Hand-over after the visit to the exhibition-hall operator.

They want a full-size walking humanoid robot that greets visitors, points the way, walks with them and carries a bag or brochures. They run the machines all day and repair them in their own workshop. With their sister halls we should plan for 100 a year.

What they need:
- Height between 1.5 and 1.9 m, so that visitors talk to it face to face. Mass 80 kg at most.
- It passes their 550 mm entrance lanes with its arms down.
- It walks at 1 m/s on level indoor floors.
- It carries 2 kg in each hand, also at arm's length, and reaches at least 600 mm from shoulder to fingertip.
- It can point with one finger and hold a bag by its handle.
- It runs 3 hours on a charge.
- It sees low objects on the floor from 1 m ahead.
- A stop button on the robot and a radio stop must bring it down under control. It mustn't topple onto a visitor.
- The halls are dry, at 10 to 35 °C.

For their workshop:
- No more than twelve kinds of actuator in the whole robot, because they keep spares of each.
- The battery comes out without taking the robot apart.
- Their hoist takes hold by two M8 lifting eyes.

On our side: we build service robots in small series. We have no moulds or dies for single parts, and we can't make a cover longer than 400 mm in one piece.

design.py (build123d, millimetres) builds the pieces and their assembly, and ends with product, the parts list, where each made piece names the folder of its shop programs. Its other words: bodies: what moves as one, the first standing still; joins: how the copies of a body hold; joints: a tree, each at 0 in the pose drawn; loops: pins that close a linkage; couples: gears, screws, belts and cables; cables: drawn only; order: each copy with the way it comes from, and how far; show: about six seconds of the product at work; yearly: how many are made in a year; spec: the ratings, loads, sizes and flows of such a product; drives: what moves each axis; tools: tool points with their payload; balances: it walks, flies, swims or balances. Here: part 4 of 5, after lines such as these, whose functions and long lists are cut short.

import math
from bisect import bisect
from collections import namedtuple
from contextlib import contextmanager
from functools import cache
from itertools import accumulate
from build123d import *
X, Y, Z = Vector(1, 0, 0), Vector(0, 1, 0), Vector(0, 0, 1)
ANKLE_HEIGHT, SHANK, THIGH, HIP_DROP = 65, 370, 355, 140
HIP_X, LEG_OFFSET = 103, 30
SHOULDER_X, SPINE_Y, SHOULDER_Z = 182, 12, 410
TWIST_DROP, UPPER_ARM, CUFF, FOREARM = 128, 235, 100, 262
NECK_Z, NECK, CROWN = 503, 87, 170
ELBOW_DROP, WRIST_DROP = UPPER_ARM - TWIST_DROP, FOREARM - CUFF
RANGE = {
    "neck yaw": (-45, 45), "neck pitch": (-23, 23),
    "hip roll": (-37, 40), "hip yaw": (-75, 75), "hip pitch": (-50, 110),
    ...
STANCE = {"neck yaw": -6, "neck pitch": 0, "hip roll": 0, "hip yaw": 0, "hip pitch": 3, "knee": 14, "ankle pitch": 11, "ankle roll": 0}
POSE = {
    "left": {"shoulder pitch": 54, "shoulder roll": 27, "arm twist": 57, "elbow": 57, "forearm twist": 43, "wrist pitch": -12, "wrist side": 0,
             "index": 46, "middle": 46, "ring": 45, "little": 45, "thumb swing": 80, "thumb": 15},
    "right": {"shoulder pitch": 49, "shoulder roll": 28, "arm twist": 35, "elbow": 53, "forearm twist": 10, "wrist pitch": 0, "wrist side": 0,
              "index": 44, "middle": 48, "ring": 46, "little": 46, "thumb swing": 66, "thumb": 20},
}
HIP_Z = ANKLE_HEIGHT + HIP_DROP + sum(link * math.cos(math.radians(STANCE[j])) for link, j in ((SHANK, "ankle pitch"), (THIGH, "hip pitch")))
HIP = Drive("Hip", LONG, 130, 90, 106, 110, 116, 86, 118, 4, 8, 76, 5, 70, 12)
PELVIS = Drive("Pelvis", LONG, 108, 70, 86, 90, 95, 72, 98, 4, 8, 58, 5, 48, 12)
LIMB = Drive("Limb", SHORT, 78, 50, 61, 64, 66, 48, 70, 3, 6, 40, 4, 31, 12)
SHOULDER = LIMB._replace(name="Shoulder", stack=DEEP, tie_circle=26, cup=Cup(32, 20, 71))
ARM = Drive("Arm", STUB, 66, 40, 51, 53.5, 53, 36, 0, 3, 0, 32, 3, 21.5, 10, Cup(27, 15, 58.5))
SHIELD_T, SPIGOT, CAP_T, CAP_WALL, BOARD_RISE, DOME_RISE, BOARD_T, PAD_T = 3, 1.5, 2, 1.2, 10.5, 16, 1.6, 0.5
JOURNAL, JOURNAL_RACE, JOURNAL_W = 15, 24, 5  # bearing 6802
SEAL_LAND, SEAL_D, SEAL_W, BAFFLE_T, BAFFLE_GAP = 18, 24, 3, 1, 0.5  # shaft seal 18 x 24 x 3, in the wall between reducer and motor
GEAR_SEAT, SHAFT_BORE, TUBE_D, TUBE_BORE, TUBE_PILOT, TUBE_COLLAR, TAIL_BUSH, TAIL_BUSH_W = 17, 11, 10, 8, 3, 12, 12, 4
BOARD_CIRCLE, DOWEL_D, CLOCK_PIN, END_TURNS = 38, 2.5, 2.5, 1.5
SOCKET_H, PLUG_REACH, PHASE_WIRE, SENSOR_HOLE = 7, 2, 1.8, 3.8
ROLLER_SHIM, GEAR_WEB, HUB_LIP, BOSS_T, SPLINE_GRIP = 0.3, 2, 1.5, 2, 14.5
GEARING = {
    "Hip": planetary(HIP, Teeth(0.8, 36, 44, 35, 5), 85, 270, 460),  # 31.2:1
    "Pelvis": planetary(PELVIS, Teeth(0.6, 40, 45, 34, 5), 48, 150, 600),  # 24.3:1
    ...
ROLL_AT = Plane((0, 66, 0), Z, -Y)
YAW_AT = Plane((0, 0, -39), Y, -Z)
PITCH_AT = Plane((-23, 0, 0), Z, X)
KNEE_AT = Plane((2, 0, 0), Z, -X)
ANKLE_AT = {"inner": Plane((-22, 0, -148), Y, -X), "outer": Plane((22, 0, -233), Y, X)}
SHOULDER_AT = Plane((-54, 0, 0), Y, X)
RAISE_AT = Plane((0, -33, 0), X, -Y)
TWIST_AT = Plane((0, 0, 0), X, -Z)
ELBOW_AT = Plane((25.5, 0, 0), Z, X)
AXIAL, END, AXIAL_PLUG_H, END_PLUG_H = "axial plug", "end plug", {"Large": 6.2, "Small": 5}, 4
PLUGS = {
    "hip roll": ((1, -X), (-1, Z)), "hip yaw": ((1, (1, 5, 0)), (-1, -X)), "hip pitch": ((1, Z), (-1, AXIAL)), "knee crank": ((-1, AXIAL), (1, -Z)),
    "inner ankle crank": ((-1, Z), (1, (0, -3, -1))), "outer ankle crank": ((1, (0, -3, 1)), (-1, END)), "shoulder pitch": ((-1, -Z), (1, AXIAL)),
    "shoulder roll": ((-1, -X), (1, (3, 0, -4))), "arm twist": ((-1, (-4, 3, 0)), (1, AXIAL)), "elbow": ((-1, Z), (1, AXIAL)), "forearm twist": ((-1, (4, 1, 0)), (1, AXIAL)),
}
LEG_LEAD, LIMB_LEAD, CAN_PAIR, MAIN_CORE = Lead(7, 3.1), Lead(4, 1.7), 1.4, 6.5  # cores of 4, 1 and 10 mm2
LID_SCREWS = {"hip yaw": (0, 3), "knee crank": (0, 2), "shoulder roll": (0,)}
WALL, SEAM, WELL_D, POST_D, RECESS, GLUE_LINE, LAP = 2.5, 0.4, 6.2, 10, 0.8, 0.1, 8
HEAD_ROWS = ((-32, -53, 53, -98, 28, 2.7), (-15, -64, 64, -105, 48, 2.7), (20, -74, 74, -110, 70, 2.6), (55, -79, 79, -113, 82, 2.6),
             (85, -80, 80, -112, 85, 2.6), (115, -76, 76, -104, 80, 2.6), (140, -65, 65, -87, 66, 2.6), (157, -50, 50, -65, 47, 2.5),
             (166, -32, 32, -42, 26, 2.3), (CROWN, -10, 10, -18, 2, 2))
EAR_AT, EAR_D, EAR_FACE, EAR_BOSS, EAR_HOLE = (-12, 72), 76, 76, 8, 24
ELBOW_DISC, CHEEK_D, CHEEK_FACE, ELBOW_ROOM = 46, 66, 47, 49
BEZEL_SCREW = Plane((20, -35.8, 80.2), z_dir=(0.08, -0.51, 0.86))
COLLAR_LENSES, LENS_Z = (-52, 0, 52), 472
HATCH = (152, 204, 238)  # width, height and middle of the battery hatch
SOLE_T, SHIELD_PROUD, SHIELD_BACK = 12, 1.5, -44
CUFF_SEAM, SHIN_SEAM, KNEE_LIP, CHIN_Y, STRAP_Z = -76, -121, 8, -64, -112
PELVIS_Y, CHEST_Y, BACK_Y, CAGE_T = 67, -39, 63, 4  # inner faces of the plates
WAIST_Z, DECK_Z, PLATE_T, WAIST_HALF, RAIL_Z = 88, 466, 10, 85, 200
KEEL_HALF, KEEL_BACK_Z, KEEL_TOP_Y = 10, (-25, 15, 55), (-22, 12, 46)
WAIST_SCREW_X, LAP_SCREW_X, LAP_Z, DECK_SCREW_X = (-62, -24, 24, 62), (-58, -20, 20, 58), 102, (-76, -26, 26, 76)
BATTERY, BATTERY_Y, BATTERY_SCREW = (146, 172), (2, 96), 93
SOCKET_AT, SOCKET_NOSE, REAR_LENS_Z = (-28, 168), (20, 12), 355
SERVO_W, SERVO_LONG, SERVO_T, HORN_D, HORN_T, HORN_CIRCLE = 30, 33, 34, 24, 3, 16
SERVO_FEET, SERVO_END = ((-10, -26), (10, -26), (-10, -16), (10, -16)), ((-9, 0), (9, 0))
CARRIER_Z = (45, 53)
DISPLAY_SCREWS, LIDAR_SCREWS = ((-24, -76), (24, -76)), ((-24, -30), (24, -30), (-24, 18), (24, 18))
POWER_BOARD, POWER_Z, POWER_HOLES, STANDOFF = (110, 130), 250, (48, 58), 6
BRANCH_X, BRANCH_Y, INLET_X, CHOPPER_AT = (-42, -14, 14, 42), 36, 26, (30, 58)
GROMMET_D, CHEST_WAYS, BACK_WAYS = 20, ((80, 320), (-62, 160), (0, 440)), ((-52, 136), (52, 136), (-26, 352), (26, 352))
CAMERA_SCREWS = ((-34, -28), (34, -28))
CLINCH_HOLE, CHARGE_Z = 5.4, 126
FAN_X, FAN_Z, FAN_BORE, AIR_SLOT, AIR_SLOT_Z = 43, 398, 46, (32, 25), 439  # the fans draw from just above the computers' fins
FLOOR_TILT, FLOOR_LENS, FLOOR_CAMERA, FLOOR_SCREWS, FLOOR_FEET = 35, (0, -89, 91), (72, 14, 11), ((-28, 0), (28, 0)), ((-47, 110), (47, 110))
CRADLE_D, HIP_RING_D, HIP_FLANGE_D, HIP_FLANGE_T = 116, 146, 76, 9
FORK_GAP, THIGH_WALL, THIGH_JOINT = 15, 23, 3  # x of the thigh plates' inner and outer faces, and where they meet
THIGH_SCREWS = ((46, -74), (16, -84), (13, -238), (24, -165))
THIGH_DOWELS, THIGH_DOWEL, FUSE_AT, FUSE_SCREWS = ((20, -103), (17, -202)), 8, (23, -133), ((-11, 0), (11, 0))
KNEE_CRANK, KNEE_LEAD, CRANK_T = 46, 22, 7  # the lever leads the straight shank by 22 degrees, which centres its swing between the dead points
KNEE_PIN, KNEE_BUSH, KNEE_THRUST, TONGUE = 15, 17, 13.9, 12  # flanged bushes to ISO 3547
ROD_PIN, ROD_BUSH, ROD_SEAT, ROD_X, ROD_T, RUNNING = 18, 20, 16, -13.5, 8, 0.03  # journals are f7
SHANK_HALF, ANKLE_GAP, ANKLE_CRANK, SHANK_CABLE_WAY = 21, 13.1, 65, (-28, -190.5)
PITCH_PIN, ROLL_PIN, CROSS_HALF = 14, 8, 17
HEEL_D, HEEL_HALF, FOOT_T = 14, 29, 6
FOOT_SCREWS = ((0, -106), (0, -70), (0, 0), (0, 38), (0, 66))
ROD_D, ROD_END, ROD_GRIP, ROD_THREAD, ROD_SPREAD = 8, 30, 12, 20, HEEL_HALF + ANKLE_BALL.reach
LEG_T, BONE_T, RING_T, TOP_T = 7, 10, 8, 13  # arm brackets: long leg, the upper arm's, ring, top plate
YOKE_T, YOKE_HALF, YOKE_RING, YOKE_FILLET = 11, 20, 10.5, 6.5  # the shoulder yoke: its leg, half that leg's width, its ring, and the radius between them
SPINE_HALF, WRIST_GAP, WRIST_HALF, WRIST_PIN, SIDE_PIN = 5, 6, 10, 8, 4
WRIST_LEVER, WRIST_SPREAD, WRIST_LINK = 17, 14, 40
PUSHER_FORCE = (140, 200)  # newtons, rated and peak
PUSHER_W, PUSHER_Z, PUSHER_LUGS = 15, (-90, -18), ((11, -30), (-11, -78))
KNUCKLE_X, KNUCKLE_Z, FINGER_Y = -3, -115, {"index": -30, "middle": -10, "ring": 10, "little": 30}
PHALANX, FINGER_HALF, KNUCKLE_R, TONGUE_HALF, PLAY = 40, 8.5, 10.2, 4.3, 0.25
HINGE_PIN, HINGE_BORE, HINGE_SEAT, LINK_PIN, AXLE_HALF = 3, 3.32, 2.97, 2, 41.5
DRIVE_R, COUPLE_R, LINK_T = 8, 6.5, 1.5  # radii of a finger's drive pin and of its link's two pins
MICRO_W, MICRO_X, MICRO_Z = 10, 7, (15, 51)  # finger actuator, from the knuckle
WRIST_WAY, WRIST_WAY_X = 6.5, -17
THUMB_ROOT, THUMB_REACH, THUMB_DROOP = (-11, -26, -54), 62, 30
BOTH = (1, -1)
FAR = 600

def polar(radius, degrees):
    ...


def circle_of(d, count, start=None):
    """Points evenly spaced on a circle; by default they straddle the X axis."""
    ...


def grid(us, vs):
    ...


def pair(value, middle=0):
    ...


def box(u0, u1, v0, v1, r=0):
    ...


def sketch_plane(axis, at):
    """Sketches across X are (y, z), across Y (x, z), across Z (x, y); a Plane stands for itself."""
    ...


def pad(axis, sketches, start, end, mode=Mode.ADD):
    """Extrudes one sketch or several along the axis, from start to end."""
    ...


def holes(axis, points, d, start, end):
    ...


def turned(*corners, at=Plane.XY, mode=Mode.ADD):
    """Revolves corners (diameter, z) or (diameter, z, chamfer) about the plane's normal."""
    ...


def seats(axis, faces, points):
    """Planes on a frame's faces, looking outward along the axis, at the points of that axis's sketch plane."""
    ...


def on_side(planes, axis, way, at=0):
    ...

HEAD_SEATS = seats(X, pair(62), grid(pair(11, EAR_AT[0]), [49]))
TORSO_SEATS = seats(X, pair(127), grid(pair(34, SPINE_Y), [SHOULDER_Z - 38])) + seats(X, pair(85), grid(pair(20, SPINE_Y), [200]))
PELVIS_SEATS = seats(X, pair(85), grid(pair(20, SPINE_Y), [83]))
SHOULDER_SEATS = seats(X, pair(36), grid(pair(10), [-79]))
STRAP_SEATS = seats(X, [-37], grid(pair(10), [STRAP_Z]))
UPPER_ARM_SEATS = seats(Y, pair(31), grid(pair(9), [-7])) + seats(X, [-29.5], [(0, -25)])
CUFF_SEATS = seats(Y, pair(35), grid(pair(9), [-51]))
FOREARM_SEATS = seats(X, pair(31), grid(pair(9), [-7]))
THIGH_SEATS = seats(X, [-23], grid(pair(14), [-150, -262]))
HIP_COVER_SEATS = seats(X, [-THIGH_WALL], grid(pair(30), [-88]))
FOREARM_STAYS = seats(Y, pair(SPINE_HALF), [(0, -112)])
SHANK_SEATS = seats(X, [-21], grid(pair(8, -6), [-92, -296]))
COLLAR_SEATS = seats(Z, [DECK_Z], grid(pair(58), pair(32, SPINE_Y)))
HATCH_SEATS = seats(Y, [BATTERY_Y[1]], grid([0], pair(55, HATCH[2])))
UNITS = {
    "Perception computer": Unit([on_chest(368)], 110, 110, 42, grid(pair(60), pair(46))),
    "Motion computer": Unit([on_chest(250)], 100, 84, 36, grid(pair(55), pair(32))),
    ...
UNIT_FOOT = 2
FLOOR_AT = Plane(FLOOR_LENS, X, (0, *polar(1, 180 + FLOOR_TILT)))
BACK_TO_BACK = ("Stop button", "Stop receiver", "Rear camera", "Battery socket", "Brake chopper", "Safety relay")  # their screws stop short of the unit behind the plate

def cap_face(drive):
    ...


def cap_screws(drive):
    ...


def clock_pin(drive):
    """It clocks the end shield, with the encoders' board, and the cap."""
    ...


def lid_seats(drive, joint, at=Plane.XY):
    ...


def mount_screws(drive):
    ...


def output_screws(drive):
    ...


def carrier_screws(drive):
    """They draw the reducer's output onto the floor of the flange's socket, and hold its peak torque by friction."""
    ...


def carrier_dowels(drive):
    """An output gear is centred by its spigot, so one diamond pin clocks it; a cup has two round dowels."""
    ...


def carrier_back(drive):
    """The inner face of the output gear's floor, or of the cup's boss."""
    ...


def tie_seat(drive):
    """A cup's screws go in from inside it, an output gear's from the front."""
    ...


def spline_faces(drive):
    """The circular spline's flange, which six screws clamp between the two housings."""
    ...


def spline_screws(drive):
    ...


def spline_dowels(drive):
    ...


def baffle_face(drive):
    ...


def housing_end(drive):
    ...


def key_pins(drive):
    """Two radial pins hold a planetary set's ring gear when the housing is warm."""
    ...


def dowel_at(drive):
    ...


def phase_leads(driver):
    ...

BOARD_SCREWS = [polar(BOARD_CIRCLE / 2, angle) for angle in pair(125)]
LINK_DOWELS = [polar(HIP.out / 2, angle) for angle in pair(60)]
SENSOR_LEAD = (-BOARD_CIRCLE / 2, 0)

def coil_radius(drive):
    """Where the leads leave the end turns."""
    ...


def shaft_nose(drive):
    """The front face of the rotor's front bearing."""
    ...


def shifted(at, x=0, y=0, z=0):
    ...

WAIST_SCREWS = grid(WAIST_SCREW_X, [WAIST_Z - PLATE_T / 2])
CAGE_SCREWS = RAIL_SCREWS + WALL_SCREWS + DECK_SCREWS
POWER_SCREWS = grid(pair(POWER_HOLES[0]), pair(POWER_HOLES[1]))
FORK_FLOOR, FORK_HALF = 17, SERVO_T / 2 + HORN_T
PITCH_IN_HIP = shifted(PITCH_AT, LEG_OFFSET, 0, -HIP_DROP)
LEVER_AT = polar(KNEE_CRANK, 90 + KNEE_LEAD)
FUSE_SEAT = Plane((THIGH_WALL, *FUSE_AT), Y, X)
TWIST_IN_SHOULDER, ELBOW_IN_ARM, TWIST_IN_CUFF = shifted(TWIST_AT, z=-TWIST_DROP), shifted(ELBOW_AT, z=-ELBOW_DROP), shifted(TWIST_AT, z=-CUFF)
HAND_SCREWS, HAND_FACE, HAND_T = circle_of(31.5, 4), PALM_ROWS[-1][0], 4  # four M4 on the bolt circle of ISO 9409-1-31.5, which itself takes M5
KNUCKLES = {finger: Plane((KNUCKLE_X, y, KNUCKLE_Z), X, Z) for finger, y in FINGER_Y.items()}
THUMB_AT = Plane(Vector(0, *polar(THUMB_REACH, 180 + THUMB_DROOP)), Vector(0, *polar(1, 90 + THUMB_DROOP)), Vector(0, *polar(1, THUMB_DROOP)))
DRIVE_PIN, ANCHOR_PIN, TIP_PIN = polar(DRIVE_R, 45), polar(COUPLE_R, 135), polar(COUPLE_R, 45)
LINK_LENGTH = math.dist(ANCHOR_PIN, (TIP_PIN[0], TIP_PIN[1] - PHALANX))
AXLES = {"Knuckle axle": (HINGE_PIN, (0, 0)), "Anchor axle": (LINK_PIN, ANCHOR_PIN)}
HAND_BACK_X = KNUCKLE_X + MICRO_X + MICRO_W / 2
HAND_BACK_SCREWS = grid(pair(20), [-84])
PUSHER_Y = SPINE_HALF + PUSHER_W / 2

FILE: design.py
def make_face_display():
    with BuildPart() as piece:
        pad(Y, box(-43, 43, CARRIER_Z[1], CARRIER_Z[1] + 50, 3), -90, -84)
        pad(Z, box(-30, 30, -85, -70), CARRIER_Z[1], CARRIER_Z[1] + 10)
        holes(Z, DISPLAY_SCREWS, 3, CARRIER_Z[1], CARRIER_Z[1] + 8)
    return piece.part


def make_lidar():
    z = CARRIER_Z[1]
    with BuildPart() as piece:
        pad(Z, box(-32, 32, -38, 26, 6), z, z + 48)
        turned((0, z + 48), (52, z + 48), (52, z + 76, 14), (0, z + 76), at=Plane((0, -6, 0)))
        holes(Z, LIDAR_SCREWS, 3, z, z + 8)
    return piece.part


# ================================================================ putting it together
COPIES, BODIES = {}, {"torso": []}
JOINS, JOINTS, LOOPS, COUPLES, DRIVES, TOOLS, CABLES, ORDER = [], [], [], [], [], [], [], []
BENCHES = [ORDER]


def listed(vector):
    return [round(v, 12) + 0.0 for v in vector]


class Fitter:
    """Places pieces, joints and cables on one side. It works as on the left, and mirrors the result for the right."""

    def __init__(self, hand=""):
        self.hand, self.sign = hand, -1 if hand == "right" else 1
        self.frames, self.axes, self.modules = {"torso": Pos(0, 0, HIP_Z)}, {}, {}
        self.pose = STANCE | POSE.get(hand, {})

    def name(self, word):
        return word if word == "torso" else f"{self.hand} {word}".strip()

    def own(self, piece):
        return f"{self.hand.capitalize()} {piece}"

    def point(self, link, p=(0, 0, 0)):
        x, y, z = (self.frames[link] * Pos(Vector(p))).position
        return Vector(self.sign * x, y, z)

    def way(self, link, v):
        return (self.point(link, Vector(v) * FAR) - self.point(link)).normalized()

    def joint(self, name, on, moves, at, axis, value=None, kind="hinge", limits=None):
        value = self.pose[name] if value is None else value
        motion = Pos(axis * value) if kind == "slide" else Location((0, 0, 0), axis, value)
        self.frames[moves] = self.frames[on] * (at.location if isinstance(at, Plane) else Pos(Vector(at))) * motion
        self.axes[name] = axis
        BODIES[self.name(moves)] = []
        JOINTS.append({"name": self.name(name), "type": kind, "on": self.name(on), "moves": self.name(moves), "at": listed(self.point(moves)),
                       "axis": listed(self.way(moves, axis) * (1 if kind == "slide" else self.sign))})
        if limits := limits or RANGE.get(name):
            JOINTS[-1]["range"] = [round(end - value, 2) for end in limits]

    def unmirrored(self, points):
        """Points that follow the holes of a piece which is the same on both sides, though not symmetric about its X axis."""
        return [(u, v * self.sign) for u, v in points]

    def place(self, piece, link, at=Plane.XY, even_in=Y):
        """One copy. even_in: the piece's own axis along which it is symmetric, or along which its other hand is mirrored."""
        across, up = (self.way(link, way) * (self.sign if even_in == own else 1) for way, own in ((at.x_dir, X), (at.z_dir, Z)))
        COPIES.setdefault(piece, []).append(Plane(self.point(link, at.origin), across, up).location)
        BODIES[self.name(link)].append(f"{piece}-{len(COPIES[piece])}")
        return BODIES[self.name(link)][-1]

    def step(self, copies, link, way, travel=80):
        BENCHES[-1].append({"put": list(copies), "from": listed(self.way(link, way)), "travel": travel})

    def reroute(self, *moves):
        """The last step comes by several straight moves, given from its place outward."""
        BENCHES[-1][-1] = {"put": BENCHES[-1][-1]["put"], "path": [listed(self.way("torso", move) * move.length) for move in moves]}

    def put(self, piece, link, way, at=Plane.XY, even_in=Y, travel=80, **joins):
        """One copy, brought in from that way; joins name what it is glued or pressed to."""
        copy = self.place(piece, link, at, even_in)
        self.step([copy], link, way, travel)
        JOINS.extend([copy, other, how] for how, other in joins.items())
        return copy

    def put_unit(self, parts, link, way, travel=80):
        """The parts of one bought unit, each (piece, link, plane), in one step."""
        unit = [self.place(*part) for part in parts]
        self.step(unit, link, way, travel)
        return unit

    def put_each(self, piece, link, planes, travel=25, **joins):
        """Copies that each come in along their own Z."""
        steps = {}
        for at in planes:
            steps.setdefault(tuple(listed(at.z_dir)), []).append(copy := self.place(piece, link, at))
            JOINS.extend([copy, other, how] for how, other in joins.items())
        for way, batch in steps.items():
            self.step(batch, link, way, travel)
        return [copy for batch in steps.values() for copy in batch]

    def screws(self, link, axis, points, m, seat, face, head="Screw", bite=None):
        """Screws whose heads bear at seat and whose threads begin at face."""
        length = max(n for n in (4, 5, 6, 8, 10, 12, 14, 16, 18, 20, 25, 30) if n <= abs(seat - face) + (bite or 2 * m) + 0.01)
        self.put_each(f"{head} M{m}x{length}", link, spots(axis, seat, points, math.copysign(1, seat - face)), length + 1)

    def cover(self, piece, link, way, planes, at=Plane.XY, even_in=Y):
        copy = self.put(piece, link, way, at, even_in, 150 if link in ("torso", "head") else 90)
        self.put_each("Screw M3x8", link, [seat.offset(WALL) for seat in planes], 70)
        return copy

    def lid_screws(self, joint):
        drive, link, at = self.modules[joint]
        self.put_each("Screw M3x12", link, [seat.offset(WALL) for seat in lid_seats(drive, joint, at)], 30)

    @contextmanager
    def aside(self, name, link, way, travel=80):
        """What is put inside is built on a bench of its own, and then brought in as one."""
        BENCHES.append([])
        yield
        steps = BENCHES.pop()
        BENCHES[-1].append({"group": self.name(name), "steps": steps})
        self.step(["@" + self.name(name)], link, way, travel)

    def loop(self, first, second, link, at, axis, **more):
        LOOPS.append({"between": [self.name(first), self.name(second)], "at": listed(self.point(link, at)), "axis": listed(self.way(link, axis)), **more})

    def driven(self, joint, by, rated, peak, speed, also=None):
        DRIVES.append({"joint": self.name(joint), "by": by, "rated": rated, "peak": peak, "speed": speed} | ({"with": self.name(also)} if also else {}))

    def seen(self, link, at, from_link):
        """A plane of one link in the frame of another."""
        return Plane(self.frames[from_link].inverse() * self.frames[link] * at.location)

    def lead(self, joint, which):
        """Where a cable enters a drive's first plug or leaves its second; from an axial plug it runs on through the cable tube."""
        drive, link, at = self.modules[joint]
        (side, way), driver, cap = PLUGS[joint][which], drive.stack.driver, -drive.stack.shield - DOME_RISE
        onward = 1 if which else -1
        if way is AXIAL:
            return link, *[(*at.from_local_coords((0, 0, z)), at.z_dir * onward) for z in (cap, TUBE_PILOT)][::onward]
        way = Vector(way).normalized()
        return link, (*at.from_local_coords((0, side * driver.socket_y, cap - driver.plug_h / 2)) + way * (driver.plug_d / 2), way * onward)

    def stations(self, route):
        """The route is a link's name, then points on it as (x, y, z) or (x, y, z, direction), and so on."""
        found = []
        for item in route:
            if isinstance(item, str):
                link = item
            else:
                found.append((self.name(link), self.point(link, item[:3]), [self.way(link, way) for way in item[3:]]))
        runs = [(b[1] - a[1]) / (b[1] - a[1]).length ** 2 for a, b in zip(found, found[1:])]
        return [(link, at, given[0] if given else sum(runs[max(k - 1, 0):k + 1], Vector()).normalized()) for k, (link, at, given) in enumerate(found)]

    def cable(self, d, *route):
        lay(d, self.stations(route))

    def cores(self, lead, across, *route, flat=False):
        """A lead without its braid: the cores lie loose and untwisted, and wind round each other as the joint turns."""
        across, r = self.way(route[0], across), lead.core / 2 + 0.02
        places = ((-2 * r, 0), (0, 0), (2 * r, 0)) if flat else ((-r, 0), (r, 0), (0, math.sqrt((r + CAN_PAIR / 2) ** 2 - r ** 2)))
        rows = []
        for link, at, way in self.stations(route):
            across = (across - way * across.dot(way)).normalized()
            rows.append([(link, at + across * u + way.cross(across) * v * self.sign, way) for u, v in places])
        for d, run in zip((lead.core, lead.core, CAN_PAIR), zip(*rows)):
            lay(d, run)


def lay(d, stations):
    CABLES.append({"d": d, "finish": "black rubber", "through": [[link, listed(at), listed(way)] for link, at, way in stations]})


def spots(axis, at, points, way=1):
    plane, normal = sketch_plane(axis, at)
    return [Plane(plane.from_local_coords(p), plane.x_dir, normal * way) for p in points]


def join(how, *pairs):
    JOINS.extend([a, b, how] for a, b in pairs)


def common(drive):
    """The shoulder's drive shares with the ankle's all that doesn't depend on the reducer."""
    return LIMB if drive == SHOULDER else drive


def fit_reducer(f, kind, link, at, output, out_at, spin, spin_at):
    """Housing, output bearing, flange and the slow parts of the reducer."""
    drive, back = GEARING[kind].drive, -at.z_dir
    s, shared, dowel = drive.stack, common(drive), f"Dowel {drive.stack.dowel}x{drive.stack.dowel_length}"
    case = f.put(f"{drive.name} housing", link, back, at)
    f.put_unit([(f"{shared.name} roller inner", output, out_at), (f"{shared.name} roller outer", link, at)], link, back)
    f.put(f"{shared.name} bearing nut", link, back, at)
    with f.aside(f"{output} flange", output, out_at.z_dir):
        flange = f.put(f"{drive.name} flange", output, out_at.z_dir, out_at)
        tube = f.put(f"{shared.stack.name} cable tube", output, -out_at.z_dir, out_at, press=flange)
        pins = spots(out_at, carrier_back(drive) + 0.2, f.unmirrored(carrier_dowels(drive)))
        if drive.cup:
            f.put_each(dowel, output, pins, press=flange)
        else:  # the flats look toward the spigot's axis and away from it
            radial = [Plane(pin.origin, out_at.z_dir.cross(pin.origin - out_at.origin).cross(out_at.z_dir), out_at.z_dir) for pin in pins]
            f.put_each(f"Diamond pin {s.dowel}x{s.dowel_length}", output, radial, press=flange)
        f.put(f"{shared.name} roller shim", output, -out_at.z_dir, out_at.offset(-s.bearing))
    if drive.cup:
        front, rear = spline_faces(drive)
        f.put(f"{drive.name} cup hub", output, -out_at.z_dir, out_at)
        f.put_each(dowel, link, spots(at, (front + rear + s.dowel_length) / 2, spline_dowels(drive), -1), press=case)
        _, slow = f.put_unit([(f"{kind} circular spline", link, at), (f"{kind} flexspline", output, out_at)], link, back)
    else:
        with f.aside(f"{output} reducer", link, back):
            fixed, slow = f.put_unit([(f"{kind} ring gear", link, at), (f"{kind} output gear", output, out_at)], link, back)
            seat = shaft_nose(drive) - JOURNAL_W
            _, race = f.put_unit([("Rotor bearing inner", spin, spin_at.offset(seat)), ("Rotor bearing outer", output, out_at.offset(seat))], link, -back)
        join("press", (fixed, case), (race, slow))
        f.put_each(f"Pin {s.key}x{s.key_length}", link, [Plane(at.location * pin.location) for pin in key_pins(drive)], press=case)
    f.put_each(f"Screw M{s.tie}x{s.tie_length}", output, spots(out_at, tie_seat(drive), f.unmirrored(carrier_screws(drive)), -1 if drive.cup else 1))
    if drive.cup:
        case = f.put(f"{drive.name} motor housing", link, back, at)
        f.screws(link, at, spline_screws(drive), 3, rear + SPLINE_GRIP, rear)
    return case, flange, tube, slow


def fit_rotor(f, kind, case, link, at, output, out_at, spin, spin_at):
    """All is pressed up on the bare shaft, so that the force passes no bearing; the seal goes on over a fitting cone."""
    drive, back = GEARING[kind].drive, -at.z_dir
    s, shared = drive.stack, common(drive)
    with f.aside(spin, spin, back):
        shaft = f.put(f"{s.name} rotor shaft", spin, back, spin_at)
        f.put("Tail bush", spin, back, spin_at.offset(-s.shield), press=shaft)
        if drive.cup:
            fast, seat = f.put(f"{kind} wave generator", spin, back, spin_at, press=shaft), shaft_nose(drive)
            _, race = f.put_unit([("Nose bearing inner", output, out_at.offset(seat)), ("Nose bearing outer", spin, spin_at.offset(seat))], link, -back)
            join("glue", (race, shaft))
        else:
            fast = f.put(f"{kind} sun gear", spin, -back, spin_at, press=shaft)
        with f.aside(f"{spin} seal", link, back):
            baffle = f.put(f"{shared.name} baffle", link, back, at.offset(baffle_face(drive) - baffle_face(shared)), glue=case)
            f.put("Shaft seal", link, back, at.offset(baffle_face(drive) - BAFFLE_T), press=baffle)
        magnets, seat = f.put(f"{drive.name} rotor", spin, back, spin_at, press=shaft), -s.shield - JOURNAL_W
        inner, outer = f.put_unit([("Rotor bearing inner", spin, spin_at.offset(seat)), ("Rotor bearing outer", link, at.offset(seat))], link, back)
        join("press", (inner, shaft))
    return shaft, fast, magnets, outer


def module(f, kind, joint, link, at, output, out_at, drives=None, by_tail=False, path=None):
    """Builds one drive on the bench and screws it to its link. at, out_at: its output face in the frames of the two links."""
    g = GEARING[kind]
    drive, s, size, back, spin = g.drive, g.drive.stack, common(g.drive).name, -at.z_dir, f"{joint} rotor"
    f.joint(spin, link, spin, at.origin, f.axes[joint], 0)
    spin_at = f.seen(link, at, spin)
    with f.aside(f"{joint} drive", link, -back if by_tail else back, 30):
        case, flange, tube, slow = fit_reducer(f, kind, link, at, output, out_at, spin, spin_at)
        shaft, fast, magnets, race = fit_rotor(f, kind, case, link, at, output, out_at, spin, spin_at)
        coils = f.put(f"{drive.name} stator", link, back, at, glue=case)
        f.put_each(f"Pin {CLOCK_PIN}x8", link, spots(at, housing_end(drive) + 5, clock_pin(drive), -1), press=case)
        f.put(f"{size} end shield", link, back, at, glue=race)
        f.put("Rotor code ring", spin, back, spin_at.offset(-s.shield), glue=shaft)
        f.put("Output code ring", output, -out_at.z_dir, out_at.offset(-s.shield), glue=tube)
        board = -s.shield - BOARD_RISE
        f.put(f"{s.driver.name} board pad", link, back, at.offset(board))
        f.put(f"{s.driver.name} driver", link, back, *spots(at, board, [(0, 0)], -1))
        f.screws(link, at, BOARD_SCREWS, 2, board - BOARD_T, board, bite=4.4)
        cap = f.put(f"{size} drive cap", link, back, at)
        if not by_tail:
            bare = [p for k, p in enumerate(cap_screws(drive)) if k not in LID_SCREWS.get(joint, ())]
            f.screws(link, at, bare, 3, cap_face(drive), housing_end(drive), "Button screw", 6.5)
        f.put_each(f"Pin {DOWEL_D}x8", output, spots(out_at, -5, [dowel_at(drive)]), press=flange)
        if drive == HIP:
            f.put_each(f"Dowel {s.dowel}x12", output, spots(out_at, -7, LINK_DOWELS), press=flange)
    if path:
        f.reroute(*path)
    if by_tail:
        f.screws(link, at, cap_screws(drive), 3, cap_face(drive) - by_tail, housing_end(drive), bite=6.5)
    else:
        f.screws(link, at, mount_screws(drive), drive.mount_m, -1 - drive.mount_m, -s.face)
    f.modules[joint] = drive, link, at
    plug_in(f, joint, cap)
    wire_motor(f, joint)
    COUPLES.append({"follows": f.name(spin), "drive": f.name(joint), "ratio": g.ratio, "between": [fast, slow], "unit": True})
    axis, also, lever = drives or (joint, None, 1)
    f.driven(axis, [coils, magnets], round(g.rated * lever), round(g.peak * lever), g.speed, also)
    return case


def plug_in(f, joint, cap):
    drive, link, at = f.modules[joint]
    driver, face = drive.stack.driver, -drive.stack.shield - DOME_RISE
    for side, way in PLUGS[joint]:
        seat = Plane(at.from_local_coords((0, side * driver.socket_y, face)), at.x_dir * -side, -at.z_dir)
        f.put(f"{driver.name} {way if isinstance(way, str) else 'plug'}", link, -at.z_dir, seat, X, 10 if way is AXIAL else 6, snap=cap)
    if not any(way is AXIAL for _, way in PLUGS[joint]):
        f.put_each("Blanking plug", link, spots(at, face, [(0, 0)], -1), 4, press=cap)


def wire_motor(f, joint):
    """The winding's ends (2 mm2 each) and its thermistor's twin lead. They are potted in the end shield's slots and holes, which isn't drawn"""
    drive, link, at = f.modules[joint]
    s, coil_r = drive.stack, coil_radius(drive)
    beside = pair(PHASE_WIRE / 2 + 0.02) if s.driver.leads == 2 else [0]
    for d, level, (end, off) in [(PHASE_WIRE, -2, wire) for wire in grid(phase_leads(s.driver), beside)] + [(1, -0.95, (SENSOR_LEAD, 0))]:
        out, pad_r = Vector(*end).normalized(), math.hypot(*end)
        run = [(coil_r, level, -out), (pad_r + 1.5, level, -out), (pad_r - 0.8, level - 2.8, -Z)] if coil_r > pad_r + 2 else [(coil_r, -1, -Z)]
        f.cable(d, link, *((*at.from_local_coords(out * r + Z.cross(out) * off + Z * (z - s.shield)), at.from_local_coords(way) - at.origin)
                           for r, z, way in run + [(pad_r, -BOARD_RISE, -Z)]))


def bolt_output(f, link, drive, at, grip):
    f.screws(link, at, output_screws(drive), drive.out_m, grip, 0)


def build_cage(f):
    f.put("Pelvis plate", "torso", Z)
    f.put("Keel", "torso", -Y)
    f.screws("torso", Y, grid([0], KEEL_BACK_Z), 6, PELVIS_Y + 10, PELVIS_Y)
    fit_units(f, "Inertial sensor")
    f.put("Waist plate", "torso", Z)
    f.screws("torso", Z, grid([0], KEEL_TOP_Y), 6, WAIST_Z, WAIST_Z - PLATE_T)
    f.screws("torso", Y, WAIST_SCREWS, 5, PELVIS_Y + PLATE_T, PELVIS_Y)
    plate = f.put("Back plate", "torso", Z)
    f.put_each("Grommet", "torso", spots(Y, BACK_Y, BACK_WAYS))
    f.put_each("Clinch nut", "torso", spots(Y, BACK_Y, grid([0], pair(BATTERY_SCREW, HATCH[2])), -1), press=plate)
    f.screws("torso", Y, grid(LAP_SCREW_X, [LAP_Z]), 5, BACK_Y, PELVIS_Y, bite=8)
    fit_units(f, "Contactor", "Converter", "Fan", "Stop button", "Stop receiver", "Rear camera", "Charge panel")
    for x in pair(FAN_X):
        f.put("Air duct", "torso", -Y, Plane((x, 0, 0)))


def fit_units(f, *names):
    for name in names:
        f.put_each(name, "torso", UNITS[name].at)
        for at in UNITS[name].at:
            f.screws("torso", at, UNITS[name].screws, 3, UNIT_FOOT, 0, bite=CAGE_T - (name in BACK_TO_BACK))


def build_shoulder_wall(f):
    f.joint("shoulder pitch", "torso", "shoulder drum", (SHOULDER_X, SPINE_Y, SHOULDER_Z), -X)
    f.put("Battery rail", "torso", -Y, Plane((0, SPINE_Y * (1 - f.sign), 0), X, Z))
    with f.aside("shoulder wall", "torso", X):
        f.put("Shoulder wall", "torso", X, Plane((0, SPINE_Y * (1 - f.sign), 0), X, Z))
        module(f, "Shoulder", "shoulder pitch", "torso", shifted(SHOULDER_AT, SHOULDER_X, SPINE_Y, SHOULDER_Z), "shoulder drum", SHOULDER_AT)


def close_cage(f):
    f.joint("neck yaw", "torso", "neck", (0, SPINE_Y, NECK_Z), Z)
    with f.aside("neck deck", "torso", Z):
        f.put("Neck deck", "torso", Z)
        servo = f.put_unit([("Neck servo", "torso", Plane((0, SPINE_Y, NECK_Z - FORK_HALF), X, Z)), ("Neck servo horns", "neck", Plane.XY.offset(-FORK_HALF))], "torso", Z)
        f.screws("torso", Z, [(x, y + SPINE_Y) for x, y in SERVO_FEET], 3, DECK_Z - PLATE_T, DECK_Z)
    f.driven("neck yaw", servo, 2, 6, 180)
    f.screws("torso", Y, CAGE_SCREWS, 4, BACK_Y + CAGE_T, BACK_Y)
    with f.aside("chest plate", "torso", -Y):
        f.put("Chest plate", "torso", -Y)
        f.put_each("Grommet", "torso", spots(Y, CHEST_Y, CHEST_WAYS, -1))
        at = Plane((0, CHEST_Y, POWER_Z), -X, Y)
        f.put_each("Board spacer", "torso", spots(at, 0, POWER_SCREWS))
        f.put("Power board", "torso", Y, at.offset(STANDOFF))
        f.screws("torso", at, POWER_SCREWS, 3, STANDOFF + BOARD_T, 0, bite=4.4)
        fit_units(f, "Perception computer", "Motion computer", "Speaker", "Battery socket", "Brake chopper", "Safety relay")
    f.screws("torso", Y, CAGE_SCREWS + WAIST_SCREWS, 4, CHEST_Y - CAGE_T, CHEST_Y)
    with f.aside("floor camera", "torso", -Y):
        f.put("Camera bracket", "torso", Z)
        f.put("Floor camera", "torso", FLOOR_AT.z_dir, FLOOR_AT)
        f.screws("torso", FLOOR_AT, FLOOR_SCREWS, 3, -FLOOR_CAMERA[2] - 3, -FLOOR_CAMERA[2])
    f.screws("torso", Y, FLOOR_FEET, 3, CHEST_Y - CAGE_T - 4, CHEST_Y - CAGE_T, bite=CAGE_T)
    f.put("Collar sensor bar", "torso", Z)
    f.screws("torso", Z, CAMERA_SCREWS, 3, DECK_Z + 13, DECK_Z)


def build_head(f):
    f.joint("neck pitch", "neck", "head", (0, 0, NECK), X)
    f.put("Neck fork", "neck", Z)
    f.screws("neck", Z, circle_of(HORN_CIRCLE, 4), 3, FORK_FLOOR, 0, bite=HORN_T)
    with f.aside("head", "head", Z):
        f.put("Head carrier", "head", Z)
        servo = f.put_unit([("Neck servo", "head", Plane((0, 0, 0), -Y, X)), ("Neck servo horns", "neck", Plane((0, 0, NECK), -Y, X))], "head", -Z)
        f.screws("head", Z, SERVO_END, 3, CARRIER_Z[1] - 9, SERVO_LONG)
        f.put("Face display", "head", Z)
        f.put("Lidar", "head", Z)
        f.screws("head", Z, DISPLAY_SCREWS + LIDAR_SCREWS, 3, *CARRIER_Z)
    f.driven("neck pitch", servo, 2, 6, 180)
    for side in BOTH:
        f.screws("neck", X, [(y, z + NECK) for y, z in circle_of(HORN_CIRCLE, 4)], 3, side * (FORK_HALF + 7), side * FORK_HALF, bite=HORN_T)
    face = f.cover("Face shell", "head", -Y, on_side(HEAD_SEATS, Y, -1, EAR_AT[0]))
    skull = f.cover("Skull shell", "head", Y, on_side(HEAD_SEATS, Y, 1, EAR_AT[0]))
    f.put("Visor", "head", -Y, glue=face)
    f.put_each("Chin cap", "head", spots(Z, HEAD_ROWS[0][0], [(0, CHIN_Y)], -1), 10, glue=face)
    join("snap", *grid(f.put_each("Ear disc", "head", seats(X, pair(EAR_FACE), [EAR_AT])), (skull, face)))

def dress_torso(f, sides):
    f.put("Battery", "torso", Y, travel=120)
    f.screws("torso", Y, grid([0], pair(BATTERY_SCREW, HATCH[2])), 4, BACK_Y + CAGE_T + 4, BACK_Y, bite=4)
    f.cover("Pelvis front cover", "torso", -Y, on_side(PELVIS_SEATS, Y, -1, SPINE_Y))
    f.cover("Pelvis rear cover", "torso", Y, on_side(PELVIS_SEATS, Y, 1, SPINE_Y))
    chest = f.cover("Chest shell", "torso", -Y, on_side(TORSO_SEATS, Y, -1, SPINE_Y))
    f.cover("Back shell", "torso", Y, on_side(TORSO_SEATS, Y, 1, SPINE_Y))
    f.cover("Battery hatch", "torso", Y, HATCH_SEATS)
    f.cover("Collar", "torso", Z, COLLAR_SEATS)
    f.put("Light guide", "torso", -Y, glue=chest)
    f.put("Chest shield", "torso", -Y, glue=chest)
    for side in sides:
        side.put(side.own("flank plate"), "torso", X, even_in=X, travel=20, glue=chest)


def build_foot(f):
    """Shank, ankle and foot, with both ankle drives and their cranks."""
    frame = f.put(f.own("shank frame"), "shank", X, even_in=X)
    f.put("Knee pin", "shank", -X, Plane.YZ, press=frame)
    f.put("Knee shim", "shank", X, Plane.YZ)
    f.put_each("Pitch bush", "shank", seats(X, pair(ANKLE_GAP), [(0, -SHANK)]), press=frame)
    floor, pitch = SOLE_T - ANKLE_HEIGHT, f.pose["ankle pitch"]
    cross = f.put("Ankle cross", "ankle cross", -Z)
    f.put("Ankle pin", "ankle cross", X, Plane.YZ)
    with f.aside("foot", "foot", -Z):
        block = f.put("Ankle block", "foot", Z, even_in=X)
        f.put_each("Roll bush", "foot", [Plane((0, y, 0), X, -Y) for y in (-CROSS_HALF - 0.1, CROSS_HALF + 10.1)], 12, press=block)
        f.put("Heel shaft", "foot", X, shifted(Plane.YZ, y=ANKLE_CRANK), press=block)
    f.put(f"Pin {ROLL_PIN}x55", "ankle cross", -Y, Plane((0, 27.5, 0), X, -Y), press=cross)
    shoe = f.put("Shoe", "foot", -Y, even_in=X, travel=230)
    BENCHES[-1][-1]["turn"] = {"at": listed(f.point("foot", (0, -110, -30))), "axis": listed(X), "angle": -12}  # toe first over the keel, heel down
    with f.aside("sole", "foot", -Z):
        plate = f.put("Foot plate", "foot", -Z, Plane.XY.offset(floor), X)
        sole = f.put("Sole", "foot", -Z, Plane.XY.offset(-ANKLE_HEIGHT), X, glue=plate)
    join("glue", (shoe, sole))
    f.screws("foot", Z, FOOT_SCREWS, 5, floor, floor + FOOT_T)
    for (which, at), drives in zip(ANKLE_AT.items(), (("ankle pitch", "ankle roll", 2), ("ankle roll", "ankle pitch", 2 * ROD_SPREAD / ANKLE_CRANK))):
        crank, face = f"{which} ankle crank", shifted(at, z=-at.origin.Z)
        f.joint(crank, "shank", crank, (0, 0, at.origin.Z), -X, pitch)
        module(f, "Ankle", crank, "shank", at, crank, face, drives)
        f.put("Ankle crank", crank, at.z_dir, face)
        bolt_output(f, crank, LIMB, face, CRANK_T - 4)
    return frame


def fit_ankle_rods(f):
    for which, at in ANKLE_AT.items():
        crank, rod, out, span = f"{which} ankle crank", f"{which} ankle rod", at.z_dir, SHANK + at.origin.Z
        ball = out * ROD_SPREAD + Y * ANKLE_CRANK
        f.joint(rod, crank, rod, ball, X, f.pose["ankle pitch"], "ball")
        f.loop(rod, "foot", "foot", ball, X, type="ball")
        with f.aside(rod, rod, out, 30):
            f.put(f"{which.capitalize()} ankle rod", rod, Z, Plane.XY.offset(-span / 2))
            for link, z, way in ((crank, 0, Z), ("foot", -span, -Z)):
                f.put("Lock nut", rod, way, Plane(Z * z - way * (ROD_END + 4), X, way))
                f.put_unit([("Rod end", rod, Plane(Z * z, -way, out)), ("Ankle ball", link, Plane(ball, Y, out))], rod, way)


def build_leg(f):
    f.joint("hip roll", "torso", "hip cradle", (HIP_X, 0, 0), -Y)
    f.joint("hip yaw", "hip cradle", "hip ring", (0, 0, 0), Z)
    f.joint("hip pitch", "hip ring", "thigh", (LEG_OFFSET, 0, -HIP_DROP), -X)
    f.joint("knee", "thigh", "shank", (0, 0, -THIGH), X)
    f.joint("ankle pitch", "shank", "ankle cross", (0, 0, -SHANK), -X)
    f.joint("ankle roll", "ankle cross", "foot", (0, 0, 0), -Y)
    f.joint("knee crank", "thigh", "knee crank", (0, 0, 0), X, f.pose["knee"] + KNEE_LEAD)
    f.joint("knee rod", "knee crank", "knee rod", (ROD_X + ROD_T / 2, 0, KNEE_CRANK), X, -f.pose["knee"] - KNEE_LEAD)
    f.loop("knee rod", "shank", "knee rod", (0, 0, -THIGH), X)

    module(f, "Roll", "hip roll", "torso", shifted(ROLL_AT, HIP_X), "hip cradle", ROLL_AT)
    f.put("Hip cradle", "hip cradle", -Y, even_in=X)
    bolt_output(f, "hip cradle", PELVIS, ROLL_AT, 4)
    module(f, "Pelvis", "hip yaw", "hip cradle", YAW_AT, "hip ring", YAW_AT, path=(Z * 36, Y * -130))
    f.put(f.own("hip dome"), "hip cradle", Z, even_in=X)
    f.reroute(Z * 40, Y * -130)
    f.lid_screws("hip yaw")
    f.put("Hip ring", "hip ring", -Z)
    bolt_output(f, "hip ring", PELVIS, YAW_AT, HIP_FLANGE_T)
    case = module(f, "Hip", "hip pitch", "hip ring", PITCH_IN_HIP, "thigh", PITCH_AT, path=(X * -22, Y * -180))
    f.put("Hip band", "hip ring", -X, PITCH_IN_HIP, glue=case)
    f.reroute(X * -60, Y * -180)

    def thigh_plate(which, side):
        plate = f.put(f.own(f"{which} thigh plate"), "thigh", X, even_in=X)
        f.put("Knee bush", "thigh", X * -side, Plane((side * FORK_GAP, 0, -THIGH), Z, X * side), travel=20, press=plate)
        return plate

    inner = thigh_plate("inner", -1)
    f.put_each("Rod bush", "thigh", spots(X, -THIGH_WALL, [(0, 0)]), press=inner)
    f.put_each(f"Pin {THIGH_DOWEL}x24", "thigh", spots(X, THIGH_JOINT - 13, THIGH_DOWELS), press=inner)
    bolt_output(f, "thigh", HIP, PITCH_AT, THIGH_WALL - FORK_GAP - 5)
    with f.aside("lower leg", "thigh", X):
        thigh_plate("outer", 1)
        module(f, "Hip", "knee crank", "thigh", KNEE_AT, "knee crank", KNEE_AT, ("knee", None, 1))
        crank = f.put("Knee crank", "knee crank", -X, KNEE_AT)
        f.put("Crank sleeve", "knee crank", -X, *spots(KNEE_AT, 0, [(KNEE_CRANK, 0)]), glue=crank)
        bolt_output(f, "knee crank", HIP, KNEE_AT, CRANK_T - 5)
        f.put("Cable liner", "knee crank", -X, KNEE_AT, travel=10, glue=crank)
        with f.aside("shank", "shank", -X):
            frame = build_foot(f)
            rod = f.put("Knee rod", "knee rod", -X, Plane((0, 0, 0), -Z, X), Z)
            f.put_each("Rod bush", "knee rod", spots(X, ROD_T / 2, [(0, 0), (0, -THIGH)], -1), press=rod)
            pin = f.put("Rod pin", "shank", -X, *spots(X, ROD_X, [LEVER_AT]), press=frame)
            f.put_each("Circlip", "shank", spots(X, TONGUE, [LEVER_AT]), snap=pin)
    f.screws("thigh", X, THIGH_SCREWS, 6, THIGH_WALL - 7, THIGH_JOINT)
    f.put("Ankle fuse", "thigh", X, FUSE_SEAT)
    f.screws("thigh", FUSE_SEAT, FUSE_SCREWS, 3, UNIT_FOOT, 0)


def dress_leg(f):
    front = f.cover(f.own("thigh front shell"), "thigh", -Y, on_side(THIGH_SEATS, Y, -1), even_in=X)
    f.cover(f.own("thigh rear shell"), "thigh", Y, on_side(THIGH_SEATS, Y, 1), even_in=X)
    crown = f.put(f.own("hip crown"), "thigh", X, even_in=X)
    cap = f.put("Thigh cap", "thigh", X, Plane((0, 0, 0), Z if f.sign > 0 else Y, X), glue=crown)
    f.lid_screws("knee crank")
    f.put(f.own("hip bezel"), "thigh", -Y, even_in=X, glue=front)
    f.put_each("Tapping screw", "thigh", [BEZEL_SCREW], 10)
    f.put(f.own("thigh trim"), "thigh", -Y, even_in=X, glue=front)
    f.put(f.own("hip drive cover"), "thigh", (-1, 0, 0.2), even_in=X, travel=50)
    f.put_each("Screw M3x8", "thigh", [seat.offset(WALL) for seat in HIP_COVER_SEATS], 60)
    f.put("Thigh disc", "thigh", X, Plane((0, 0, 0), Z, X), glue=cap)
    shin = f.cover(f.own("shin shell"), "shank", -Y, on_side(SHANK_SEATS, Y, -1, -6), even_in=X)
    f.cover(f.own("calf shell"), "shank", Y, on_side(SHANK_SEATS, Y, 1, -6), even_in=X)
    f.put("Knee guard", "shank", -Y, even_in=X, glue=shin)
    fit_ankle_rods(f)


def push(curl):
    """How far a finger's drive pin stands above the knuckle."""
    return polar(DRIVE_R, 45 - curl)[1]


def coupling(curl):
    """Of a curled finger: the link's direction from its anchor, and the tip's angle on the phalanx."""
    middle, anchor = Vector(*polar(PHALANX, -90 - curl)), Vector(*ANCHOR_PIN)
    span = anchor - middle
    spread = math.acos((span.length ** 2 + COUPLE_R ** 2 - LINK_LENGTH ** 2) / (2 * span.length * COUPLE_R))
    angle = math.degrees(math.atan2(span.Y, span.X) - spread)
    way = middle + Vector(*polar(COUPLE_R, angle)) - anchor
    return Vector(way.X, 0, way.Y).normalized(), 45 - curl - angle


def cross_pin(f, d, length, link, at, part, base=Plane.XY, how="glue"):
    """A pin along the plane's Y. It goes in dry; one that is bonded gets a drop at each end, from outside."""
    spot = Plane(base.from_local_coords((at[0], -length / 2, at[1])), base.x_dir, base.y_dir)
    f.put(f"Pin {d}x{length}", link, base.y_dir, spot, travel=length + 10, **{how: part})


def build_finger(f, finger, on, at):
    """Phalanx, tip and the link that curls the tip with it."""
    curl, (way, tip_angle) = f.pose[finger], coupling(f.pose[finger])
    phalanx, tip, link = (f"{finger} {part}" for part in ("phalanx", "tip", "link"))
    f.joint(finger, on, phalanx, at, Y)
    f.joint(tip, phalanx, tip, (0, 0, -PHALANX), Y, tip_angle)
    f.joint(link, on, link, Plane(at.from_local_coords((ANCHOR_PIN[0], 0, ANCHOR_PIN[1])), at.x_dir, at.z_dir), Y, 0)
    f.loop(link, tip, tip, (TIP_PIN[0], 0, TIP_PIN[1]), Y)
    with f.aside(finger, phalanx, (0.3, 0, -1), 30):
        end = f.put("Short fingertip" if finger in ("little", "thumb") else "Long fingertip", tip, Z)
        f.put("Finger link", link, -way, Plane((0, -LINK_T / 2, 0), way, Y))
        cross_pin(f, LINK_PIN, 8, tip, TIP_PIN, end)
        bone = f.place("Phalanx", phalanx)
        f.step([bone], link, -way)
        cross_pin(f, HINGE_PIN, 16, phalanx, (0, -PHALANX), bone)
        cross_pin(f, LINK_PIN, 14, phalanx, DRIVE_PIN, bone)


def drive_finger(f, finger, on, at, bed=None):
    """The hand's back shuts the fingers' actuators in; the thumb's is bonded into its bed."""
    rod = f"{finger} rod"
    f.joint(rod, on, rod, at.offset(push(f.pose[finger])), Z, 0, "slide")
    JOINTS[-1]["at"] = listed(f.point(rod, (MICRO_X, 0, 20)))
    unit = f.put_unit([("Finger actuator", on, at), ("Finger actuator rod", rod)], on, at.x_dir, 20)
    if bed:
        join("glue", (unit[0], bed))
    f.loop(rod, f"{finger} phalanx", f"{finger} phalanx", (DRIVE_PIN[0], 0, DRIVE_PIN[1]), Y, type="slot", along=listed(f.way(rod, X)))
    f.driven(finger, unit, 0.4, 0.8, 120)


def build_hand(f):
    f.joint("thumb swing", "hand", "thumb base", THUMB_ROOT, -Z)
    palm = f.put(f.own("palm"), "hand", Z, even_in=X)
    f.put_each("Insert", "hand", spots(Z, HAND_FACE, HAND_SCREWS), press=palm)
    for finger, at in KNUCKLES.items():
        build_finger(f, finger, "hand", at)
    for name, (d, (x, z)) in AXLES.items():
        head, nut = (Plane((KNUCKLE_X + x, y, KNUCKLE_Z + z), X, Y) for y in pair(AXLE_HALF))
        f.put(name, "hand", -Y, head, travel=95)
        f.put(f"Nut M{d}", "hand", Y, nut, travel=10)
    for finger, at in KNUCKLES.items():
        drive_finger(f, finger, "hand", at)
    f.put("Hand controller", "hand", X, glue=palm)
    f.put("Hand back", "hand", X)
    f.put_each("Tapping screw", "hand", spots(X, HAND_BACK_X + WALL, HAND_BACK_SCREWS))
    with f.aside("thumb unit", "hand", -X, 20):
        base = f.put("Thumb base", "thumb base", Z, even_in=X)
        build_finger(f, "thumb", "thumb base", THUMB_AT)
        cross_pin(f, HINGE_PIN, 16, "thumb base", (0, 0), base, THUMB_AT, "press")
        cross_pin(f, LINK_PIN, 14, "thumb base", ANCHOR_PIN, base, THUMB_AT)
        drive_finger(f, "thumb", "thumb base", THUMB_AT, base)
        servo = f.put_unit([("Thumb servo", "hand", Plane(THUMB_ROOT, X, Z), X), ("Thumb servo shaft", "thumb base")], "hand", -Z, 20)
    join("glue", (servo[0], palm))
    join("press", (servo[1], base))
    f.driven("thumb swing", servo, 0.3, 0.8, 120)
    plate = f.put("Wrist plate", "hand", Z)
    f.put("Wrist cable liner", "hand", Z, Plane((WRIST_WAY_X, 0, 0), X, Z), travel=10, glue=plate)
    f.screws("hand", Z, HAND_SCREWS, 4, HAND_FACE + HAND_T, HAND_FACE, bite=6)
    TOOLS.append({"on": palm, "at": listed(f.point("hand", (-35, 0, -95))), "payload_kg": 2})


def build_wrist(f):
    f.joint("wrist pitch", "forearm", "wrist cross", (0, 0, -WRIST_DROP), Y)
    f.joint("wrist side", "wrist cross", "hand", (0, 0, 0), -X)
    frame = f.put("Forearm frame", "forearm", -Z)
    bolt_output(f, "forearm", ARM, TWIST_AT, TOP_T)
    f.put_each("Wrist bush", "forearm", seats(Y, pair(WRIST_GAP), [(0, -WRIST_DROP)]), press=frame)
    cross = f.put("Wrist cross", "wrist cross", -Z)
    f.put("Wrist pin", "wrist cross", Y, Plane((0, 0, 0), X, Y), travel=30)
    with f.aside("hand", "hand", -Z, 30):
        build_hand(f)
    f.put(f"Pin {SIDE_PIN}x24", "wrist cross", -X, Plane((12, 0, 0), Y, -X), travel=30, press=cross)
    for side, axis, also, lever in ((1, "wrist pitch", "wrist side", WRIST_LEVER), (-1, "wrist side", "wrist pitch", WRIST_SPREAD)):
        rod, link = (f"{'rear' if side > 0 else 'front'} wrist {part}" for part in ("rod", "link"))
        stud = Plane((WRIST_LEVER, side * WRIST_SPREAD, 0), X, Y * side)
        low = f.seen("hand", stud, "forearm").origin
        high = Vector(WRIST_LEVER, side * WRIST_SPREAD, low.Z)
        high += Z * math.sqrt(WRIST_LINK ** 2 - (high - low).length ** 2)
        case_at = Plane((WRIST_LEVER, side * PUSHER_Y, 0), X * side, Z)
        f.joint(rod, "forearm", rod, case_at.origin + Z * high.Z, Z, 0, "slide")
        f.joint(link, rod, link, (0, side * (WRIST_SPREAD - PUSHER_Y), 0), Y, 0, "ball")
        f.loop(link, "hand", "hand", stud.origin, Y, type="ball")
        unit = f.put_unit([("Wrist actuator", "forearm", case_at, X), ("Wrist actuator rod", rod, Plane((0, 0, 0), X * side, Z), X)], "forearm", Y * side, 30)
        f.screws("forearm", Y, [(WRIST_LEVER + x * side * f.sign, z) for x, z in PUSHER_LUGS], 3, side * (SPINE_HALF + UNIT_FOOT), side * SPINE_HALF)
        way = (low - high).normalized()
        f.put_unit([("Wrist link", link, Plane((0, 0, 0), way, way.cross(Y).cross(way))), ("Wrist ball", rod, Plane((0, side * (WRIST_SPREAD - PUSHER_Y), 0), X, Y * side)),
                    ("Wrist ball", "hand", stud)], "forearm", Y * side, 20)
        f.driven(axis, unit, *(2 * force * lever / 1000 for force in PUSHER_FORCE), 180, also)


def build_arm(f):
    f.joint("shoulder roll", "shoulder drum", "shoulder", (0, 0, 0), -Y)
    f.joint("arm twist", "shoulder", "upper arm", (0, 0, -TWIST_DROP), -Z)
    f.joint("elbow", "upper arm", "cuff", (0, 0, -ELBOW_DROP), -X)
    f.joint("forearm twist", "cuff", "forearm", (0, 0, -CUFF), -Z)
    f.put("Shoulder bracket", "shoulder drum", X, even_in=Z)
    bolt_output(f, "shoulder drum", LIMB, SHOULDER_AT, TOP_T - 5)
    module(f, "Shoulder", "shoulder roll", "shoulder drum", RAISE_AT, "shoulder", RAISE_AT)
    f.put(f.own("shoulder hood"), "shoulder drum", Y, RAISE_AT, X)
    f.lid_screws("shoulder roll")
    with f.aside("shoulder yoke", "shoulder", -Y):
        f.put("Shoulder yoke", "shoulder", Z, even_in=X)
        module(f, "Arm", "arm twist", "shoulder", TWIST_IN_SHOULDER, "upper arm", TWIST_AT, by_tail=YOKE_RING)
    bolt_output(f, "shoulder", LIMB, RAISE_AT, YOKE_T - 4)
    f.put("Elbow bracket", "upper arm", -Z)
    bolt_output(f, "upper arm", ARM, TWIST_AT, TOP_T)
    case = module(f, "Arm", "elbow", "upper arm", ELBOW_IN_ARM, "cuff", ELBOW_AT, by_tail=BONE_T - 4)
    f.put("Elbow drum", "upper arm", X, ELBOW_IN_ARM, glue=case)
    with f.aside("cuff yoke", "cuff", X):
        yoke = f.put("Cuff yoke", "cuff", Z)
        f.put("Cable liner", "cuff", X, ELBOW_AT, travel=10, glue=yoke)
        module(f, "Arm", "forearm twist", "cuff", TWIST_IN_CUFF, "forearm", TWIST_AT, ("forearm twist", None, 0.4), RING_T)  # its current is limited to spare the wrist
    bolt_output(f, "cuff", ARM, ELBOW_AT, LEG_T - 3)
    build_wrist(f)
    front, rear = ("Shoulder shell A", "Shoulder shell B")[::f.sign]
    with f.aside("shoulder shell", "shoulder", Y, 90):
        f.put(rear, "shoulder", Y)
        f.put("Seam strap", "shoulder", X, travel=20)
        f.put_each("Short tapping screw", "shoulder", [STRAP_SEATS[1].offset(WALL)])
    f.put_each("Screw M3x8", "shoulder", [seat.offset(WALL) for seat in on_side(SHOULDER_SEATS, Y, 1)], 70)
    f.cover(front, "shoulder", -Y, on_side(SHOULDER_SEATS, Y, -1))
    f.put_each("Short tapping screw", "shoulder", [STRAP_SEATS[0].offset(WALL)])
    for way in BOTH:
        half = "outer" if way > 0 else "inner"
        arm = f.cover(f"Upper arm {half} shell", "upper arm", X * way, on_side(UPPER_ARM_SEATS, X, way))
        cuff = f.cover(f"Cuff {half} shell", "cuff", X * way, on_side(CUFF_SEATS, X, way))
        link, z, cheek = ("cuff", 0, cuff) if way > 0 else ("upper arm", -ELBOW_DROP, arm)
        f.put_each("Elbow disc", link, seats(X, [way * (CHEEK_FACE - 1.5)], [(0, z)]), glue=cheek)
        f.cover("Forearm shell", "forearm", Y * way, on_side(FOREARM_SEATS, Y, way), Plane((0, 0, 0), X * -way, Z), X)
    f.put_each("Screw M3x6", "forearm", [seat.offset(WALL) for seat in FOREARM_STAYS], 45)


# ================================================================ cables
def wire_trunk(f):
    t, front = "torso", CHEST_Y - 15
    for k in (0, 1):  # both poles: battery socket to contactor, and on to the power board's XT90
        f.cable(MAIN_CORE, t, (-22, 10 * k - 16, 158, -Z), (2, 10 * k - 6, 124, X), (24, 10 * k - 6, 124, X))
        f.cable(MAIN_CORE, t, (30 + 11 * k, -8, 130, Z), (INLET_X - 5.5 + 11 * k, -26, 176, Z), (INLET_X - 5.5 + 11 * k, -26, POWER_Z - POWER_BOARD[1] / 2, Z))
    f.cable(5, t, (0, BACK_Y + CAGE_T, CHARGE_Z, -Y), (-4, 44, CHARGE_Z + 1), (-28, -8, 136), (-34, -26, 158, Z))  # charge panel to battery socket
    f.cable(LEG_LEAD.d, t, (-CHOPPER_AT[0], -26, POWER_Z + CHOPPER_AT[1], Z), (-CHOPPER_AT[0], -26, 334, Z))  # power board to brake chopper
    f.cable(3, t, (-10, 92, REAR_LENS_Z, -X), (-22.5, 65, 350, -Y), (0, 22, 344, X - Y), (62, -8, 338), (81, -41, 324, -Y), (72, -56, 332), (55, -60, 338, -X))  # rear camera
    f.cable(5, t, (24, 14, 100), (-18, 14, 100))  # contactor to converter
    f.cable(5, t, (-62, -18, 100, Z - Y), (-62, -27, 135), (-62, -41, 160, Z - Y * 1.3), (-53, -56, 184), (-40, front, 208))  # converter to motion computer
    f.cable(5, t, (-20, front, 292), (-20, front, 313))  # on to the perception computer
    f.cable(4, t, (50, -60, 275, X), (77, -59, 298), (80, -41, 320, Y), (60, -17, 326), (18, -10, 319), (0, -30, 308, -Y))  # four CAN lines
    f.cable(3, t, (0, front, 208), (0, front, 177))  # speaker
    port = FLOOR_AT.from_local_coords((-FLOOR_CAMERA[0] / 2, 0, -FLOOR_CAMERA[2] / 2))
    f.cable(3, t, (*port, -X), (-57, -66, 125, Z), (-57, -66, 205, Z), (-57, -64, 280, Z), (-46, -62, 313, Z))  # floor camera
    f.cable(3, t, (17, 2, 20, -Y), (24, -40, 42), (58, front, 85, Z), (58, front, 160, Z), (40, front, 208, Z))  # inertial sensor
    f.cable(3, t, (25, -62, 423, Z), (25, -62, 458, Z), (25, -48, LENS_Z, Y))  # collar sensor bar
    f.cable(3, t, (-74, 12, 100, -X), (-92, 12, 120, Z), (-92, 12, 305, Z), (-60, 28, 344), (-27, 65, 353, Y), (-30, 79, 373, Z))  # fans
    f.cable(3, t, (-18, 77, 419), (18, 77, 419))
    f.cable(3, t, (15, 51, 382, X), (27, 51, 368), (26, 65, 352, Y), (18, 82, 362), (10, 86, 383, Z))  # stop receiver to stop button
    f.cable(3, t, (0, 45, 378, -Y), (12, 14, 370), (22, -17, 366, -Y))  # and to the safety relay
    f.cable(3, t, (36, -17, 358, Y), (52, 6, 350), (78, 14, 334), (92, 12, 305, -Z), (92, 12, 135, -Z), (68, 12, 112, -X))  # its delayed contacts to the contactor's coil
    f.cable(4, t, (-74, 4, 100, -X), (-92, 4, 120, Z), (-92, 4, 300, Z), (-56, 14, 338, X), (-16, 12, 356), (16, -17, 378, -Y))  # converter's 24 V to two more delayed contacts
    f.cable(4, t, (20, -17, 390, Y), (6, 6, 402), (0, 26, 424), (0, 48, 456, Z), (8, 44, 476), (10, 27, 480, -Y))  # and on to the neck servos
    f.cable(3, t, (44, -28, 356, X), (66, -22, 340), (84, -41, 320, -Y), (82, -62, 292), (50, -66, 262, -X))  # its instant contact to the motion computer
    for d, x, ends in ((4, 3, [(3, 42, 470, Z), "neck", (2, 26, 0, Z), (2, 26, FORK_FLOOR, Z), "head", (2, 46, 15), (0, 46, 52, Z), (0, 26, 72, -Y)]),
                       (3, -3, [(-3, 42, 462, Z), (-6, 27, 477, -Y)])):  # lidar, neck servos' data
        f.cable(d, t, (x, -60, 423, Z), (x, -42, 441, Y), (x, 26, 442, Y), *ends)
    f.cable(3, t, (-3, 27, 490, Y), "neck", (-2.5, 26, 0, Z), (-2.5, 26, FORK_FLOOR, Z), (-4, 36, 66, Z), "head", (-4, 15, 0, -Y))  # neck pitch servo
    f.cable(3, "head", (0, -38, 75), (0, -84, 75))  # face display
